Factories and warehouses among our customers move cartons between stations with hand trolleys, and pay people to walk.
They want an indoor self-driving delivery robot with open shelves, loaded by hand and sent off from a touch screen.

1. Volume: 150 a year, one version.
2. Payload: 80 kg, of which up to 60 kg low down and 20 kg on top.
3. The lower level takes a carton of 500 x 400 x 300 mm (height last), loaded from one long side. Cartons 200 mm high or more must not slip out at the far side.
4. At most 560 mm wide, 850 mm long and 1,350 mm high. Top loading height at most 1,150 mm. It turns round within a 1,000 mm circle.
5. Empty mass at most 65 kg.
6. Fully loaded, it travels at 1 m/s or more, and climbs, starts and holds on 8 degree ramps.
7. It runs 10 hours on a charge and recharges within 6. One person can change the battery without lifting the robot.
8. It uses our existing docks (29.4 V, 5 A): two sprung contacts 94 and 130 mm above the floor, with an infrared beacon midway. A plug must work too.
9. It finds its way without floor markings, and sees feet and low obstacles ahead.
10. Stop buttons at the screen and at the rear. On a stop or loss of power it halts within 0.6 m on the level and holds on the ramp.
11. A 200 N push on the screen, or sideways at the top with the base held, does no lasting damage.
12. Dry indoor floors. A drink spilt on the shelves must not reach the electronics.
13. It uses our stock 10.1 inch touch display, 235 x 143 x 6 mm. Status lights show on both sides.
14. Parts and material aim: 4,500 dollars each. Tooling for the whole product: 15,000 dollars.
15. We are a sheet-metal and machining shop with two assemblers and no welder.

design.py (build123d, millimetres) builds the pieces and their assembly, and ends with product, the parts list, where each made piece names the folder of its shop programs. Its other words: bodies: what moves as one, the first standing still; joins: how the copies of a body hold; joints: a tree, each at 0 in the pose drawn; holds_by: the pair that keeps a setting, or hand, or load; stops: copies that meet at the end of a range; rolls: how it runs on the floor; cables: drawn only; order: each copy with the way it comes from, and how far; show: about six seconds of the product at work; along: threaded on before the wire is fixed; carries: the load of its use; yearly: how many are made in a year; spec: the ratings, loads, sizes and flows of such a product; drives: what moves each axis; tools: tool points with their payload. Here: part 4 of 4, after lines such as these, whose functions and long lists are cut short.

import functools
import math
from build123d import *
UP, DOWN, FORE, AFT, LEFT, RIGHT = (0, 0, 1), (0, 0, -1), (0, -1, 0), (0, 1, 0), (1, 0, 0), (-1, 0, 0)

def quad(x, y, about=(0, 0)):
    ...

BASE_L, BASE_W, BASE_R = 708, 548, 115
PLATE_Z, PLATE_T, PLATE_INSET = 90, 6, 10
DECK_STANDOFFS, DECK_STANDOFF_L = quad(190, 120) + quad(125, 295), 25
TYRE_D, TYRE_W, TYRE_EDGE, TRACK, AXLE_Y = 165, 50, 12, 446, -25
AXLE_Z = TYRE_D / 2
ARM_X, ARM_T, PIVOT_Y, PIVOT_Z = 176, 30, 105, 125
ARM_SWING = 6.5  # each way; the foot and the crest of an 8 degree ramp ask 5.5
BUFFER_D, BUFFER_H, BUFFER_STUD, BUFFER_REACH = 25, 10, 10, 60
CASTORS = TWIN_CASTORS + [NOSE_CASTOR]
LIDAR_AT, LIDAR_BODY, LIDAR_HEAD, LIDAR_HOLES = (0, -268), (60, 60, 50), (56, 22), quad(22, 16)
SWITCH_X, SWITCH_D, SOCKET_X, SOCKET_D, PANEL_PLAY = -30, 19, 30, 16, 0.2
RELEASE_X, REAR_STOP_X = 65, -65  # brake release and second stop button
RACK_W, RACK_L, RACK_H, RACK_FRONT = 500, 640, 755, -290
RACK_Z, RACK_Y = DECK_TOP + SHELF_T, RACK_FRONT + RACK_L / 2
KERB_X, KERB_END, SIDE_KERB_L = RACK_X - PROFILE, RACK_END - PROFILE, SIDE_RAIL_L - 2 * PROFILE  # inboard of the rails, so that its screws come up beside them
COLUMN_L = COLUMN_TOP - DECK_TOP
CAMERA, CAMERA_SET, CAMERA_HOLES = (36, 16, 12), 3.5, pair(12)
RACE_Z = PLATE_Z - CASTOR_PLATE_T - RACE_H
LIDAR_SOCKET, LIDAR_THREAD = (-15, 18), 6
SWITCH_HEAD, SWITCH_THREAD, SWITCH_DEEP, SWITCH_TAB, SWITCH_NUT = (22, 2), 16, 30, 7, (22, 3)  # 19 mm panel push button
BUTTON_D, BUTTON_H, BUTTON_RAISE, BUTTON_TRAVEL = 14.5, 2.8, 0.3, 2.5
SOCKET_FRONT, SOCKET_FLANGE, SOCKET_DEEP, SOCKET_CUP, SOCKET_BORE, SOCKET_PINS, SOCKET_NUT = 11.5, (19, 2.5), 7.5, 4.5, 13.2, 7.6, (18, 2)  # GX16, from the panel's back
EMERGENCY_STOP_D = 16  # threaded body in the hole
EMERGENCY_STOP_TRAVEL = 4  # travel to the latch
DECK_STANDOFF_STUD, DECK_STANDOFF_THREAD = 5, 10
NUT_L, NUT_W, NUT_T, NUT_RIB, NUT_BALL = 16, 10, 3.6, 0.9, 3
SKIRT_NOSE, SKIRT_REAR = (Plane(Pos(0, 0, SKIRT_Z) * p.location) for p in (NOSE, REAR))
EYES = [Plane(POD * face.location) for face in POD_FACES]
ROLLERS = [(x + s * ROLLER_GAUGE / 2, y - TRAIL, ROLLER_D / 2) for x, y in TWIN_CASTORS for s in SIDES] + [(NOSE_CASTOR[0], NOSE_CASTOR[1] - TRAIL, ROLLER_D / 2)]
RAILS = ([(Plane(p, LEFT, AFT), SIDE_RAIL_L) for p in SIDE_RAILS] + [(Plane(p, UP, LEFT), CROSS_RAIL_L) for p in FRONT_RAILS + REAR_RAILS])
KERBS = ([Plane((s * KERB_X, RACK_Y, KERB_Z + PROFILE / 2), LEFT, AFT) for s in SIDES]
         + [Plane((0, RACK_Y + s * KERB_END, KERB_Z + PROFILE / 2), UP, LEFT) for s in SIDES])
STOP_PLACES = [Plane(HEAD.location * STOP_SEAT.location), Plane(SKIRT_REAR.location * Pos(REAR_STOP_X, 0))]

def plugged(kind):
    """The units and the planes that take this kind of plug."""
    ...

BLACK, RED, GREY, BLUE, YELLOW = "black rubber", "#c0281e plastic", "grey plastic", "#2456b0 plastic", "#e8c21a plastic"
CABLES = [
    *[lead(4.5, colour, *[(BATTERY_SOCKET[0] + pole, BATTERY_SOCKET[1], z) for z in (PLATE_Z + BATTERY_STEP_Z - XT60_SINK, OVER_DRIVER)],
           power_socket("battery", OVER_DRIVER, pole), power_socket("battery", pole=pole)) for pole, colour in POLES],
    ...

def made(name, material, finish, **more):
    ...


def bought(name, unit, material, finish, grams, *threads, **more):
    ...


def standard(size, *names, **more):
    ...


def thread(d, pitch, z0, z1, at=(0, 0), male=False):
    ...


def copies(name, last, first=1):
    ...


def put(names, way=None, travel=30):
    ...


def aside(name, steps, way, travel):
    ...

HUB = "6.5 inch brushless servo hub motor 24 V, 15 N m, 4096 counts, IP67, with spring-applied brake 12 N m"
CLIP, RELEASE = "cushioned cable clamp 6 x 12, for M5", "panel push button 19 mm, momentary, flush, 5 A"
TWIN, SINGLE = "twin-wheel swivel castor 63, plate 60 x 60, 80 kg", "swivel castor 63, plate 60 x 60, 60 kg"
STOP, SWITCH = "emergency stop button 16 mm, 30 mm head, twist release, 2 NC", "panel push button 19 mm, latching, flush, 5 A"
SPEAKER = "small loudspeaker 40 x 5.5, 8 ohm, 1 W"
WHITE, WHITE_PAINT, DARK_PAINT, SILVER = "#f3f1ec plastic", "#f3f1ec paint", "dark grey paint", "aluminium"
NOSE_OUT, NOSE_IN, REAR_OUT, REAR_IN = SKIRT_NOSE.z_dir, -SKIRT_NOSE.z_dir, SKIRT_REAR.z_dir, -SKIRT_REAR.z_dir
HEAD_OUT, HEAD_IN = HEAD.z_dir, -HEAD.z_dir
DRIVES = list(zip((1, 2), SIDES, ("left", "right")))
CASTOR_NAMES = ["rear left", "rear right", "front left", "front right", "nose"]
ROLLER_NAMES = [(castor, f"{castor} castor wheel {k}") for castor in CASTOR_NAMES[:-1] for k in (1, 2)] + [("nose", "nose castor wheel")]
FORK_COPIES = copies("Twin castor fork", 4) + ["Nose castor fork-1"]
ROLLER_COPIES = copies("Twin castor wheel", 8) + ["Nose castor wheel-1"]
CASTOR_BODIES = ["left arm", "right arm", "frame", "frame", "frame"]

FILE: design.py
PLUG_PIECES = {  # kind: piece, name as sold, finish, grams
    "RJ45": ("Network plug", "RJ45 plug with boot", BLUE, 2), "USB-A": ("USB plug", "moulded USB-A lead end", "black plastic", 4),
    "USB-C": ("Camera plug", "moulded USB-C lead end", "black plastic", 2), "U.FL": ("Antenna plug", "U.FL coaxial plug", "gold", 0.1),
    "12 V": ("Port plug", "Micro-Fit 3.0 plug, 2 ways, 5 A", "black plastic", 0.6), "harness": ("Harness plug", "Micro-Fit 3.0 plug, 10 ways, 5 A", "black plastic", 2),
    "drive supply": ("Driver plug", "terminal plug, pitch 7.62, 2 ways, 32 A", "green plastic", 6), "resistor": ("Resistor plug", "terminal plug, pitch 5.08, 2 ways, 12 A", "green plastic", 3),
    "bus": ("Enable plug", "terminal plug, pitch 3.5, 4 ways, 8 A", "green plastic", 3), "phases": ("Phase plug", "MR60 plug, 3 poles, 30 A", YELLOW, 5),
    "encoder": ("Encoder plug", "JST GH plug, 10 ways, 1 A", WHITE, 0.3), "microphones": ("Microphone plug", "JST GH plug, 6 ways, 1 A", WHITE, 0.2),
    "RS485": ("Sensor plug", "JST PH plug, 4 ways, 2 A", WHITE, 0.3), "receiver": ("Receiver plug", "JST PH plug, 3 ways, 2 A", WHITE, 0.2),
    "speaker": ("Speaker plug", "JST PH plug, 2 ways, 2 A", WHITE, 0.2)}


def plugs_of(unit):
    return [f"{piece}-{k}" for kind, (piece, *_) in PLUG_PIECES.items() for k, (other, _) in enumerate(plugged(kind), 1) if other == unit]


def hub_stator(k):
    return [f"{name}-{k}" for name in ("Hub axle", "Hub stator", "Hub winding", "Hub encoder", "Hub brake magnet", "Hub brake coil", "Hub brake disc")] + copies("Hub bearing inner ring", 2 * k, 2 * k - 1)


def hub_rotor(k):
    return [f"{name}-{k}" for name in ("Hub rotor", "Hub magnets", "Hub cover", "Hub encoder ring", "Hub seal", "Tyre")] + copies("Hub bearing outer ring", 2 * k, 2 * k - 1)


def drive_steps(k, s, side):
    out, inboard = (s, 0, 0), (-s, 0, 0)
    return aside(f"{side} drive", [
        put(f"Swing arm-{k}"), put(f"Pivot bush-{2 * k - 1}", LEFT), put(f"Pivot bush-{2 * k}", RIGHT),
        put(hub_stator(k) + hub_rotor(k), out, 50), put(f"Axle clamp-{k}", DOWN), put(copies("Clamp screw", 2 * k, 2 * k - 1), DOWN),
        put(f"Pivot block-{k}", UP, 60), put(copies("Dowel", 2 * k, 2 * k - 1), DOWN), put(f"Pivot pin-{k}", out, 65), put(f"Pivot circlip-{k}", inboard, 10),
        put(f"Castor pad-{k}", DOWN), put(copies("Pad screw", 2 * k, 2 * k - 1), UP, 40)], UP, 200)


def rail_steps(k, nuts=0, travel=40):
    """Rail k takes its slot nuts, connectors and end screws before it slides into the posts."""
    name = (copies("Side rail", 8) + copies("Front rail", 3) + copies("Rear rail", 3))[k - 1]
    plane, length = RAILS[k - 1]
    steps = [put(name), *([put(copies("Slot nut", nuts + 2, nuts), plane.z_dir, length)] if nuts else []),
             *[put(f"{part}-{2 * k - n}", plane.z_dir * way) for n, way in ((1, 1), (0, -1)) for part in ("Rail connector", "Rail screw")]]
    return aside(f"rail {k}", steps, UP, travel)


KERB_STEPS = [
    put("Top shelf-1"),
    *[step for k, (name, plane) in enumerate(zip(copies("Side kerb", 2) + copies("End kerb", 2), KERBS)) for step in
      aside(f"kerb {k + 1}", [put(name), put(copies("Slot nut", 3 * k + 27, 3 * k + 25), plane.z_dir, SIDE_KERB_L)], UP, 30)],
    put(copies("Kerb screw", 12), DOWN)]
RACK_STEPS = [
    put("Bottom shelf-1"), *rail_steps(1, 1), *rail_steps(2, 4), *rail_steps(12, 7), *rail_steps(9, 10), put(copies("Shelf screw", 12), DOWN),
    put(copies("Rack post", 2) + copies("Guard post", 2), UP, 40), *[step for k in (7, 3, 4, 10, 13, 8) for step in rail_steps(k, travel=RACK_H)],
    *rail_steps(5, 13), *rail_steps(6, 16), *rail_steps(14, 19), *rail_steps(11, 22), *aside("top shelf", KERB_STEPS, UP, 30), put(copies("Shelf screw", 24, 13), UP)]
SKIRT_STEPS = [
    put("Skirt-1"), put("Nose block-1", NOSE_IN),
    *[step for k in (1, 2) for step in aside(f"strip {k}", [put(f"Charging strip-{k}"), put(copies("Strip stud", 2 * k, 2 * k - 1), NOSE_OUT)], NOSE_OUT, 30)],
    put(copies("Strip washer", 4), NOSE_IN), put(copies("Strip nut", 4), NOSE_IN), put(copies("Ring terminal", 2), NOSE_IN), put(copies("Strip nut", 6, 5), NOSE_IN),
    put(["Ultrasonic sensor-1", "Dock receiver-1"], NOSE_IN), put(copies("Sensor screw", 4) + plugs_of("nose"), NOSE_IN),
    *[put([f"{name} body-1", f"{name} button-1"], REAR_OUT, 45) for name in ("Power switch", "Release switch")], put(copies("Switch nut", 2), REAR_IN, 45),
    put("Charging socket-1", REAR_IN), put("Socket nut-1", REAR_OUT),
    put(["Stop button body-2", "Stop button head-2"], REAR_OUT, 40), put("Stop button nut-2", REAR_IN, 40), put("Stop button contacts-2", REAR_IN, 40)]
POD_STEPS = [
    put("Camera pod-1"), put(copies("Pod insert", 2) + copies("Camera bracket insert", 2), AFT, 40),
    *[put(f"Pod window-{k + 1}", eye.z_dir) for k, eye in enumerate(EYES)],
    *aside("cameras", [put("Camera bracket-1"), *[step for k, eye in enumerate(EYES) for step in
                                                  (put(f"Depth camera-{k + 1}", eye.z_dir), put([*copies("Camera screw", 2 * k + 2, 2 * k + 1), f"Camera plug-{k + 1}"], -eye.z_dir, 15))]], AFT, 50),
    put(copies("Camera bracket screw", 2), AFT)]
COUPLER_COPIES = [*copies("USB socket", 2), "Network socket-1", "Harness socket-1"]
DECK_STEPS = [
    put("Deck plate-1"), put("Deck seal-1", DOWN), put("Harness grommet-1", UP), put(copies("Deck spacer", 4), DOWN), put(copies("Deck screw", 4), UP), put("Column-1", UP), put(copies("Column screw", 4), DOWN), put("LED strip-1", LEFT), put("LED strip-2", RIGHT),
    put(copies("Light diffuser", 2), UP, COLUMN_L + 10), *aside("pod", POD_STEPS, FORE, 40), put(copies("Pod screw", 2), AFT, 70),
    put(copies("Deck standoff", 8), DOWN), put("Deck cover-1", DOWN, 70), put(copies("Deck cover screw", 8), DOWN), put(COUPLER_COPIES, UP, 40)]
HEAD_BACK_STEPS = [
    put("Head back-1"), put([f"Loudspeaker {part}-1" for part in ("basket", "cone", "gasket", "terminals")], HEAD_OUT, 40), put("Antenna-1", HEAD_OUT, 40)]
BEZEL_STEPS = [
    put("Head bezel-1"), put(copies("Head insert", 4) + copies("Display plate insert", 4), HEAD_IN, 45), put(["Display gasket-1", "Microphone array-1"], HEAD_IN, 45), put("Display-1", HEAD_IN, 45),
    *aside("display plate", [put("Display plate-1"), put(copies("Display board standoff", 4), HEAD_OUT)], HEAD_IN, 45),
    put(copies("Display plate screw", 4), HEAD_IN, 45), put("Display board-1", HEAD_IN, 45), put(copies("Display board screw", 4) + plugs_of("display"), HEAD_IN),
    put(["Stop button body-1", "Stop button head-1"], RIGHT, 40), *[{"put": [f"Stop button {part}-1"], "path": [[12, 0, 0], list(HEAD_IN * 45)]} for part in ("nut", "contacts")]]
TRAY_STEPS = [
    put("Power tray-1"), put(copies("Power board standoff", 6), DOWN), put(["Motor driver-1", "Power board-1"], UP), put(copies("Unit screw", 4) + copies("Board screw", 6), UP),
    put([*copies("Drive supply plug", 2), *copies("Supply plug", 2), *copies("Stop plug", 2), *copies("Brake plug", 2), "Dock plug-1", "Charger plug-1", "Panel plug-1", "Link plug-1",
         *plugs_of("driver")], UP)]
LIDAR_STEPS = [
    put("Lidar plate-1"), put(copies("Shoulder nut", 8), DOWN),
    *aside("lidar", [put("Lidar bracket-1"), put(copies("Lidar bracket nut", 4), DOWN), put("Lidar-1", UP, 60), put(copies("Lidar screw", 4), DOWN), put(plugs_of("lidar"), AFT)], DOWN, 40),
    put(copies("Lidar bracket screw", 4), UP)]

product = {
    "name": "Shelf delivery robot",
    "yearly": 150,
    "pieces": {
        **made("Bottom plate", "structural steel S355", DARK_PAINT), **made("Power tray", "aluminium 5052-H32", SILVER), **made("Load post", "free-cutting steel 11SMnPb30", "zinc steel"),
        **made("Skirt bracket", "steel DC01", "zinc steel"), **made("Battery bay", "steel DC01", "zinc steel"), **made("Battery lid", "steel DC01", "zinc steel"),
        **made("Battery pad", "foam", "black foam"), **made("Lidar plate", "aluminium 5052-H32", SILVER), **made("Lidar bracket", "steel DC01", "zinc steel"),
        **made("Deck spacer", "aluminium 6061-T6", "black anodised aluminium"), **made("Cable duct", "acetal (POM)", "black plastic"),
        **made("Deck plate", "aluminium 5052-H32", WHITE_PAINT), **made("Swing arm", "aluminium 6061-T6", SILVER), **made("Pivot block", "aluminium 6061-T6", SILVER),
        **made("Pivot pin", "stainless steel 303", "stainless steel"), **made("Wheel arch", "aluminium 5052-H32", SILVER),
        **made("Axle clamp", "structural steel S355", "zinc steel"), **made("Castor pad", "structural steel S355", "zinc steel"),
        **made("Skirt", "ABS", WHITE), **made("Shoulder cover", "ABS", "#a3a3a1 plastic"), **made("Deck cover", "ABS", WHITE),
        **made("Nose block", "acetal (POM)", "black plastic"), **made("Charging strip", "brass C260", "nickel"),
        **made("Column", "aluminium 6063-T6", WHITE_PAINT), **made("Light diffuser", "PC", "#a5d8d4 plastic"),
        **made("Camera pod", "PA12", WHITE_PAINT), **made("Pod window", "acrylic", "#2b2a28 plastic"), **made("Camera bracket", "aluminium 5052-H32", SILVER),
        **made("Head bezel", "PA12", WHITE_PAINT), **made("Head back", "PA12", WHITE_PAINT), **made("Display gasket", "foam", "black foam"),
        **made("Display plate", "aluminium 5052-H32", SILVER), **made("Power board", "FR4", "green"), **made("Control board", "FR4", "green"),
        **made("Bottom shelf", "aluminium 5052-H32", SILVER), **made("Top shelf", "aluminium 5052-H32", SILVER),
        **{name: entry for part in ("Rack post", "Guard post", "Side rail", "Front rail", "Rear rail", "Side kerb", "End kerb") for name, entry in made(part, "aluminium 6063-T6", SILVER).items()},

        **bought("Hub axle", HUB, "steel", "steel", 110), **bought("Hub stator", HUB, "electrical steel", "steel", 1000), **bought("Hub winding", HUB, "copper", "copper", 620),
        **bought("Hub encoder", HUB, "FR4", "green", 12), **bought("Hub encoder ring", HUB, "ferrite", "black", 25), **bought("Hub magnets", HUB, "neodymium", "nickel", 190),
        **bought("Hub rotor", HUB, "steel", "#2e2c2b paint", 950), **bought("Hub cover", HUB, "aluminium", "#2e2c2b paint", 190), **bought("Hub seal", HUB, "rubber NBR", BLACK, 3),
        **bought("Hub bearing inner ring", HUB, "bearing steel", "steel", 19), **bought("Hub bearing outer ring", HUB, "bearing steel", "steel", 20), **bought("Tyre", HUB, "polyurethane", BLACK, 370),
        **bought("Hub brake magnet", HUB, "steel", "zinc steel", 250), **bought("Hub brake coil", HUB, "copper", "copper", 65), **bought("Hub brake disc", HUB, "steel", "blackened steel", 285),
        **bought("Pivot bush", "flanged plain bush 12 x 14 x 12, flange 20, plastic", "filled pa6 with solid lubricant", "dark grey plastic", 0.9),
        **bought("Pivot circlip", "shaft circlip DIN 471 12 x 1", "spring steel", "blackened steel", 0.5, flexible=True),
        **bought("Rubber buffer", "urethane rubber bumper 25 x 10, 90 Shore A, steel stud M6 x 10", "rubber", BLACK, 14, thread(6, 1, 0, -BUFFER_STUD, male=True)),
        **bought("Twin castor plate", TWIN, "steel", "blackened steel", 220), **bought("Twin castor fork", TWIN, "steel", "blackened steel", 200),
        **bought("Twin castor wheel", TWIN, "polyurethane", BLACK, 65), **bought("Nose castor plate", SINGLE, "steel", "blackened steel", 220),
        **bought("Nose castor fork", SINGLE, "steel", "blackened steel", 160), **bought("Nose castor wheel", SINGLE, "polyurethane", BLACK, 65),
        **bought("Battery", "lithium-ion battery pack 25.2 V 20 Ah, 30 A, IP66, with protection board, thermistor and RS485 gauge", "ABS", BLUE, 3000),
        **bought("Motor driver", "two-channel hub servo driver 24 V, 2 x 15 A, 30 A peak, CAN, with enable input and braking chopper", "aluminium", "black anodised aluminium", 430),
        **bought("Braking resistor", "aluminium-housed resistor 4.7 ohm, size 100", "aluminium", "#b8963c paint", 115),
        **bought("Computer", "fanless computer 12 V 12 W", "aluminium", SILVER, 700),
        **bought("Lidar", "lidar sensor 270 degrees, 25 m, 12 V 2 W", "PC", "black plastic", 190, *[thread(3, 0.5, 0, LIDAR_THREAD, p) for p in LIDAR_HOLES]),
        **bought("Depth camera", "depth camera module, USB 5 V 1 W", "aluminium", "black anodised aluminium", 15, *[thread(3, 0.5, 0, LIDAR_THREAD, p) for p in CAMERA_HOLES]),
        **bought("Ultrasonic sensor", "ultrasonic ranging sensor 5 V 0.1 W, RS485", "ABS", "#3a3836 plastic", 14),
        **bought("Dock receiver", "infrared docking sensor 5 V 0.05 W", "PC", "#3a3836 plastic", 6),
        **bought("Ring terminal", "crimp ring terminal M4, 1.5-2.5 mm2", "copper, tinned", "tin", 0.8),
        **bought("Power switch body", SWITCH, "stainless steel", "stainless steel", 22, thread(SWITCH_D, 1, 0, -SWITCH_THREAD, male=True)), **bought("Power switch button", SWITCH, "stainless steel", "stainless steel", 4),
        **bought("Release switch body", RELEASE, "stainless steel", "stainless steel", 22, thread(SWITCH_D, 1, 0, -SWITCH_THREAD, male=True)), **bought("Release switch button", RELEASE, "stainless steel", "stainless steel", 4),
        **bought("Switch nut", "panel nut M19 x 1", "brass", "nickel", 4, thread(SWITCH_D, 1, 0, SWITCH_NUT[1])), **bought("Socket nut", "panel nut M16 x 1", "brass", "nickel", 1.5, thread(SOCKET_D, 1, 0, SOCKET_NUT[1])),
        **bought("Charging socket", "GX aviation connector, 16 mm panel socket, 3 pins, 125 V, 7 A", "zinc alloy", "nickel", 12, thread(SOCKET_D, 1, 0, SOCKET_FRONT, male=True)),
        **bought("Stop button body", STOP, "pa6", "black plastic", 5, thread(EMERGENCY_STOP_D, 1, -9.5, -0.5, male=True)), **bought("Stop button head", STOP, "pa6", RED, 6),
        **bought("Stop button nut", STOP, "pa6", GREY, 1.5, thread(EMERGENCY_STOP_D, 1, -5.9, -2)), **bought("Stop button contacts", STOP, "pa6", GREY, 5),
        **bought("LED strip", "adhesive LED strip 5 V 1.5 W, blue", "polyimide", "white plastic", 15),
        **bought("Display", "10.1 inch touch display 5 V 3 W", "glass", "#1c1b19 plastic", 330), **bought("Display board", "display computer module with Wi-Fi, 12 V 3 W", "FR4", "green", 70),
        **bought("Loudspeaker basket", SPEAKER, "zinc steel", "zinc steel", 10.3), **bought("Loudspeaker cone", SPEAKER, "paper or polyester film", "black", 0.32, flexible=True),
        **bought("Loudspeaker gasket", SPEAKER, "grey board", "grey", 0.18), **bought("Loudspeaker terminals", SPEAKER, "epoxy board with solder pads", "green", 0.074),
        **bought("Antenna", "adhesive Wi-Fi antenna", "polyimide", "black plastic", 1),
        **bought("Microphone array", "linear array of four microphones, 3.3 V", "FR4", "black plastic", 5),
        **bought("Battery plug", "XT60 plug, socket contacts, 60 A", "pa6", YELLOW, 4), **bought("Drive supply plug", "XT60 plug, 60 A", "pa6", YELLOW, 4),
        **bought("Dock plug", "XT30 plug, 15 A", "pa6", YELLOW, 1.5),
        **bought("Supply plug", "JST VH crimp housing, 2 ways, 10 A", "pa6", WHITE, 0.8), **bought("Charger plug", "JST VH crimp housing, 3 ways, 10 A", "pa6", WHITE, 1.1),
        **{name: entry for part, ways in (("Link plug", 10), ("CAN plug", 7), ("Panel plug", 6), ("Serial plug", 5), ("Stop plug", 4), ("Bus plug", 4), ("Signal plug", 3), ("Light plug", 2), ("Brake plug", 2))
           for name, entry in bought(part, f"JST XH crimp housing, {ways} ways, 3 A", "pa6", WHITE, 0.1 * ways).items()},
        **{name: entry for part, unit, finish, grams in PLUG_PIECES.values() for name, entry in bought(part, unit, "pa6", finish, grams).items()},
        **bought("USB socket", "moulded USB-A socket on its lead", "PVC", "black plastic", 8), **bought("Network socket", "moulded RJ45 socket on its lead", "PVC", BLUE, 8),
        **bought("Harness socket", "Micro-Fit 3.0 in-line socket, 10 ways, 5 A", "pa6", "black plastic", 4),
        **bought("Deck seal", "self-adhesive closed-cell EPDM foam tape 5 x 2", "foam", "black foam", 3),
        **bought("Lead clip band", CLIP, "zinc steel", "zinc steel", 4.4), **bought("Lead clip liner", CLIP, "rubber", BLACK, 0.7),
        **bought("Harness grommet", "oval rubber grommet, hole 46 x 18, panel 6", "rubber", BLACK, 4),
        # Screws and bolts in metal have a locking patch, DIN 267-28; their names can't say so
        **{name: entry for part in ("Skirt screw", "Shoulder screw", "Deck cover screw")
           for name, entry in bought(part, "flanged button screw ISO 7380-2 M4 x 8", "steel", "blackened steel", 1.4, thread(4, 0.7, 0, -8, male=True)).items()},
        **bought("Deck standoff", "hexagon standoff M4 x 25, male-female, 7 across flats", "brass", "brass", 8,
                 thread(4, 0.7, 0, DECK_STANDOFF_STUD, male=True), thread(4, 0.7, -DECK_STANDOFF_L, DECK_STANDOFF_THREAD - DECK_STANDOFF_L)),
        **bought("Slot nut", "T-slot nut M4 with sprung ball, for 20 series profile, slot 6", "mild steel", "zinc steel", 3.8, thread(4, 0.7, NUT_RIB, -NUT_T)),
        **bought("Rail connector", "standard connector plate with anti-twist lugs, for 20 series profile, slot 6", "steel", "zinc steel", 1.9),
        **bought("Post washer", "heavy washer DIN 6340 M8, 8.4 x 23 x 4", "hardened steel", "blackened steel", 11),
        **standard("ISO4762 M8x150", "Post screw"), **standard("ISO4017 M6x10", "Castor screw"), **standard("ISO4762 M6x16", "Block screw"), **standard("ISO4762 M6x20", "Clamp screw"),
        **standard("ISO4762 M6x30", "Pad screw"), **standard("ISO7380 M4x8", "Resistor screw", "Kerb screw"),
        **standard("ISO4762 M5x20", "Column screw", "Neck screw", "Tie screw"), **standard("ISO4762 M4x16", "Pod screw"), **standard("ISO4762 M4x12", "Head screw"),
        **standard("ISO7380 M5x8", "Lid screw", "Clip screw"), **standard("ISO7380 M5x10", "Tray screw"), **standard("ISO7380 M5x12", "Rail screw"),
        **standard("ISO7380 M4x6", "Bracket screw", "Bay screw", "Unit screw", "Arch screw"),
        **standard("ISO7380 M3x6", "Board screw", "Lidar screw", "Camera screw", "Camera bracket screw", "Display plate screw", "Display board screw"),
        **standard("ISO7380 M3x8", "Sensor screw"), **standard("ISO10642 M8x20", "Deck screw"), **standard("ISO10642 M4x8", "Lidar bracket screw", "Shelf screw", finish="zinc steel"),
        **standard("ISO10642 M4x10", "Rack screw", finish="zinc steel"), **standard("CLINCH M4", "Bracket nut", "Shoulder nut", "Lidar bracket nut"), **standard("ISO2338 4x12", "Dowel"),
        **standard("STANDOFF M3x12", "Power board standoff"), **standard("STANDOFF M3x8", "Control board standoff", "Display board standoff"),
        **standard("STUD M4x25", "Strip stud"), **standard("ISO4032 M4", "Strip nut"), **standard("ISO7089 M4", "Strip washer"),
        **standard("INSERT M3x4", "Camera bracket insert", "Display plate insert"), **standard("INSERT M4x8", "Pod insert", "Head insert"),
    },
    "bodies": {
        "frame": ["Bottom plate-1"],
        **{f"{side} arm": [f"Swing arm-{k}", f"Axle clamp-{k}", f"Castor pad-{k}", f"Twin castor plate-{k}", *copies("Castor screw", 4 * k, 4 * k - 3),
                           *[copy for name in ("Pivot bush", "Clamp screw", "Pad screw") for copy in copies(name, 2 * k, 2 * k - 1)], *hub_stator(k)] for k, s, side in DRIVES},
        **{f"{side} wheel": hub_rotor(k) for k, s, side in DRIVES},
        **{f"{castor} castor": [fork] for castor, fork in zip(CASTOR_NAMES, FORK_COPIES)},
        **{name: [wheel] for (_, name), wheel in zip(ROLLER_NAMES, ROLLER_COPIES)},
        "head stop button": ["Stop button head-1"], "rear stop button": ["Stop button head-2"], "power button": ["Power switch button-1"], "release button": ["Release switch button-1"],
    },
    "joins": [
        *[[f"Bracket nut-{k}", f"Skirt bracket-{k}", "press"] for k in range(1, 9)],
        *[[f"Pivot bush-{k}", f"Swing arm-{(k + 1) // 2}", "press"] for k in range(1, 5)],
        *[[f"Dowel-{k}", f"Pivot block-{(k + 1) // 2}", "press"] for k in range(1, 5)],
        *[[f"Strip stud-{k}", f"Charging strip-{(k + 1) // 2}", "press"] for k in range(1, 5)],
        *[[copy, f"{host}-1", "press"] for name, count, host in (
            ("Shoulder nut", 8, "Lidar plate"), ("Lidar bracket nut", 4, "Lidar bracket"), ("Power board standoff", 6, "Power tray"), ("Control board standoff", 4, "Battery bay"),
            ("Display board standoff", 4, "Display plate"), ("Camera bracket insert", 2, "Camera pod"), ("Pod insert", 2, "Camera pod"),
            ("Display plate insert", 4, "Head bezel"), ("Head insert", 4, "Head bezel")) for copy in copies(name, count)],
        *[[copy, f"{host}-1", "glue"] for name, count, host in (
            ("Battery pad", 2, "Battery bay"), ("LED strip", 2, "Column"), ("Pod window", 2, "Camera pod"), ("Display gasket", 1, "Head bezel"),
            ("Microphone array", 1, "Head bezel"), ("Loudspeaker gasket", 1, "Head back"), ("Antenna", 1, "Head back"), ("Deck seal", 1, "Deck plate")) for copy in copies(name, count)],
        *[[copy, "Deck cover-1", "glue"] for copy in COUPLER_COPIES],  # by foam tape
    ],
    "joints": [
        *[joint for k, s, side in DRIVES for joint in (
            {"name": f"{side} arm", "type": "hinge", "on": "frame", "moves": f"{side} arm", "at": [s * ARM_X, PIVOT_Y, PIVOT_Z], "axis": RIGHT, "range": [-ARM_SWING, ARM_SWING],
             "holds_by": "load"},
            {"name": f"{side} wheel", "type": "hinge", "on": f"{side} arm", "moves": f"{side} wheel", "at": [s * TRACK / 2, AXLE_Y, AXLE_Z], "axis": LEFT})],
        *[{"name": f"{castor} swivel", "type": "hinge", "on": body, "moves": f"{castor} castor", "at": [*at, RACE_Z], "axis": UP} for castor, body, at in zip(CASTOR_NAMES, CASTOR_BODIES, CASTORS)],
        *[{"name": name, "type": "hinge", "on": f"{castor} castor", "moves": name, "at": at, "axis": LEFT} for (castor, name), at in zip(ROLLER_NAMES, ROLLERS)],
        *[{"name": f"{where} stop button", "type": "slide", "on": "frame", "moves": f"{where} stop button", "at": seat.origin, "axis": -seat.z_dir, "range": [0, EMERGENCY_STOP_TRAVEL],
           "holds_by": [f"Stop button head-{k}", f"Stop button body-{k}"]} for k, (where, seat) in enumerate(zip(("head", "rear"), STOP_PLACES), 1)],
        {"name": "release button", "type": "slide", "on": "frame", "moves": "release button", "at": SKIRT_REAR.from_local_coords((RELEASE_X, 0)), "axis": REAR_IN, "range": [0, BUTTON_TRAVEL],
         "holds_by": "hand"},
        {"name": "power button", "type": "slide", "on": "frame", "moves": "power button", "at": SKIRT_REAR.from_local_coords((SWITCH_X, 0)), "axis": REAR_IN, "range": [0, BUTTON_TRAVEL],
         "holds_by": ["Power switch button-1", "Power switch body-1"]},
    ],
    "stops": [{"joint": f"{side} arm", "at": at, "between": [f"Swing arm-{k}", f"Rubber buffer-{k + n}"]} for k, s, side in DRIVES for at, n in ((ARM_SWING, 0), (-ARM_SWING, 2))],
    "drives": [{"joint": f"{side} wheel", "by": [f"Hub stator-{k}", f"Hub rotor-{k}"], "rated": 15, "peak": 30, "speed": 840, "brake": True} for k, s, side in DRIVES],
    "rolls": {"along": FORE, "wheels": [[f"{side} wheel", f"Tyre-{k}"] for k, s, side in DRIVES] + [[name, wheel] for (_, name), wheel in zip(ROLLER_NAMES, ROLLER_COPIES)]},
    "tools": [{"on": "Bottom shelf-1", "at": [0, RACK_Y, RACK_Z], "payload_kg": 80}],
    "carries": [{"on": ["Bottom shelf-1"], "newtons": 590}, {"on": ["Top shelf-1"], "newtons": 200}],
    "cables": CABLES,
    "order": [
        put("Bottom plate-1"),
        put(copies("Rubber buffer", 4), UP),
        *[step for k in range(1, 9) for step in aside(f"bracket {k}", [put(f"Skirt bracket-{k}"), put(f"Bracket nut-{k}", DOWN)], UP, 30)], put(copies("Bracket screw", 16), UP),
        *[step for drive in DRIVES for step in drive_steps(*drive)], put(copies("Block screw", 8), DOWN),
        *[put([f"Twin castor plate-{k}", f"Twin castor fork-{k}", *copies("Twin castor wheel", 2 * k, 2 * k - 1)], DOWN) for k in range(1, 5)],
        put(["Nose castor plate-1", "Nose castor fork-1", "Nose castor wheel-1"], DOWN),
        *[{"put": [f"Castor screw-{4 * castor + k}" for castor in range(len(CASTORS))], "path": [[0, 0, -12], [x, y, 0], [0, 0, -PLATE_Z]]} for k, (x, y) in enumerate(quad(20, 10), 1)],
        put([*copies("Wheel arch", 2), "Braking resistor-1"], UP, 100), put(copies("Arch screw", 8) + copies("Resistor screw", 4), UP),
        *aside("bay", [put("Battery bay-1"), put(copies("Control board standoff", 4), DOWN), put(copies("Battery pad", 2), DOWN)], UP, 100), put(copies("Bay screw", 4), UP),
        *[put([f"Lead clip band-{k}", f"Lead clip liner-{k}"], UP) for k in (1, 2)], put(copies("Clip screw", 2), UP),
        put(["Computer-1", "Control board-1"], UP, 130), put(copies("Unit screw", 8, 5) + copies("Board screw", 10, 7), UP),
        put(["Link plug-2", "CAN plug-1", "Serial plug-1", "Signal plug-1", *copies("Bus plug", 2), *copies("Light plug", 2)], UP, 130), {"put": plugs_of("computer"), "path": [[0, 13, 0], [0, 0, 130]]},
        put(copies("Load post", 4), UP), *aside("lidar plate", LIDAR_STEPS, UP, 70), *aside("skirt", SKIRT_STEPS, UP, 190), put(copies("Skirt screw", 8), UP),
        put("Shoulder cover-1", UP, 70), put(copies("Shoulder screw", 8), UP), put("Cable duct-1", UP),
        *aside("deck", DECK_STEPS, UP, 40), put(copies("Post washer", 4), DOWN), put(copies("Post screw", 4), DOWN, 160),
        {"put": plugs_of("deck"), "path": [[0, 15, 0], [0, 0, 40]]},
        *aside("head back", HEAD_BACK_STEPS, UP, 30), put(copies("Neck screw", 4), UP), *aside("bezel", BEZEL_STEPS, HEAD_OUT, 50), put(copies("Head screw", 4), HEAD_IN),
        *aside("tray", TRAY_STEPS, DOWN, 60), put(copies("Tray screw", 4), DOWN),
        *aside("rack", RACK_STEPS, AFT, 700), put(copies("Rack screw", 8), UP),
        *[{"put": copies("Tie screw", last, first), "path": [[0, 40, 0], [0, 0, rise], [0, RACK_L, 0]]} for first, last, rise in ((1, 4, 100), (5, 6, -100))],
        *aside("battery", [put("Battery-1"), put(["Battery plug-1", *plugs_of("battery")], UP)], DOWN, 110), put("Battery lid-1", DOWN), put(copies("Lid screw", 4), DOWN),
    ],
    "show": [
        {"light": True, "move": {"roll": -250}, "seconds": 1.2},
        {"move": {f"{castor} swivel": 180 for castor in CASTOR_NAMES}, "seconds": 0.6},
        {"move": {"roll": 800}, "seconds": 2.2},
        {"move": {f"{castor} swivel": 0 for castor in CASTOR_NAMES}, "seconds": 0.6},
        {"move": {"roll": 0}, "seconds": 1.6},
    ],
    "spec": {"grams": 60000, "size": [BASE_W, 754, 1219], "volts": 25.2, "watts": 44, "run_hours": 10,  # mean power
             "loads": [{"on": "Head bezel-1", "newtons": 200, "way": HEAD_IN}, {"on": "Top shelf-1", "newtons": 200, "way": RIGHT}]},  # for strength, with the base held: standing free and empty, it tips at 123 N on the top shelf
}
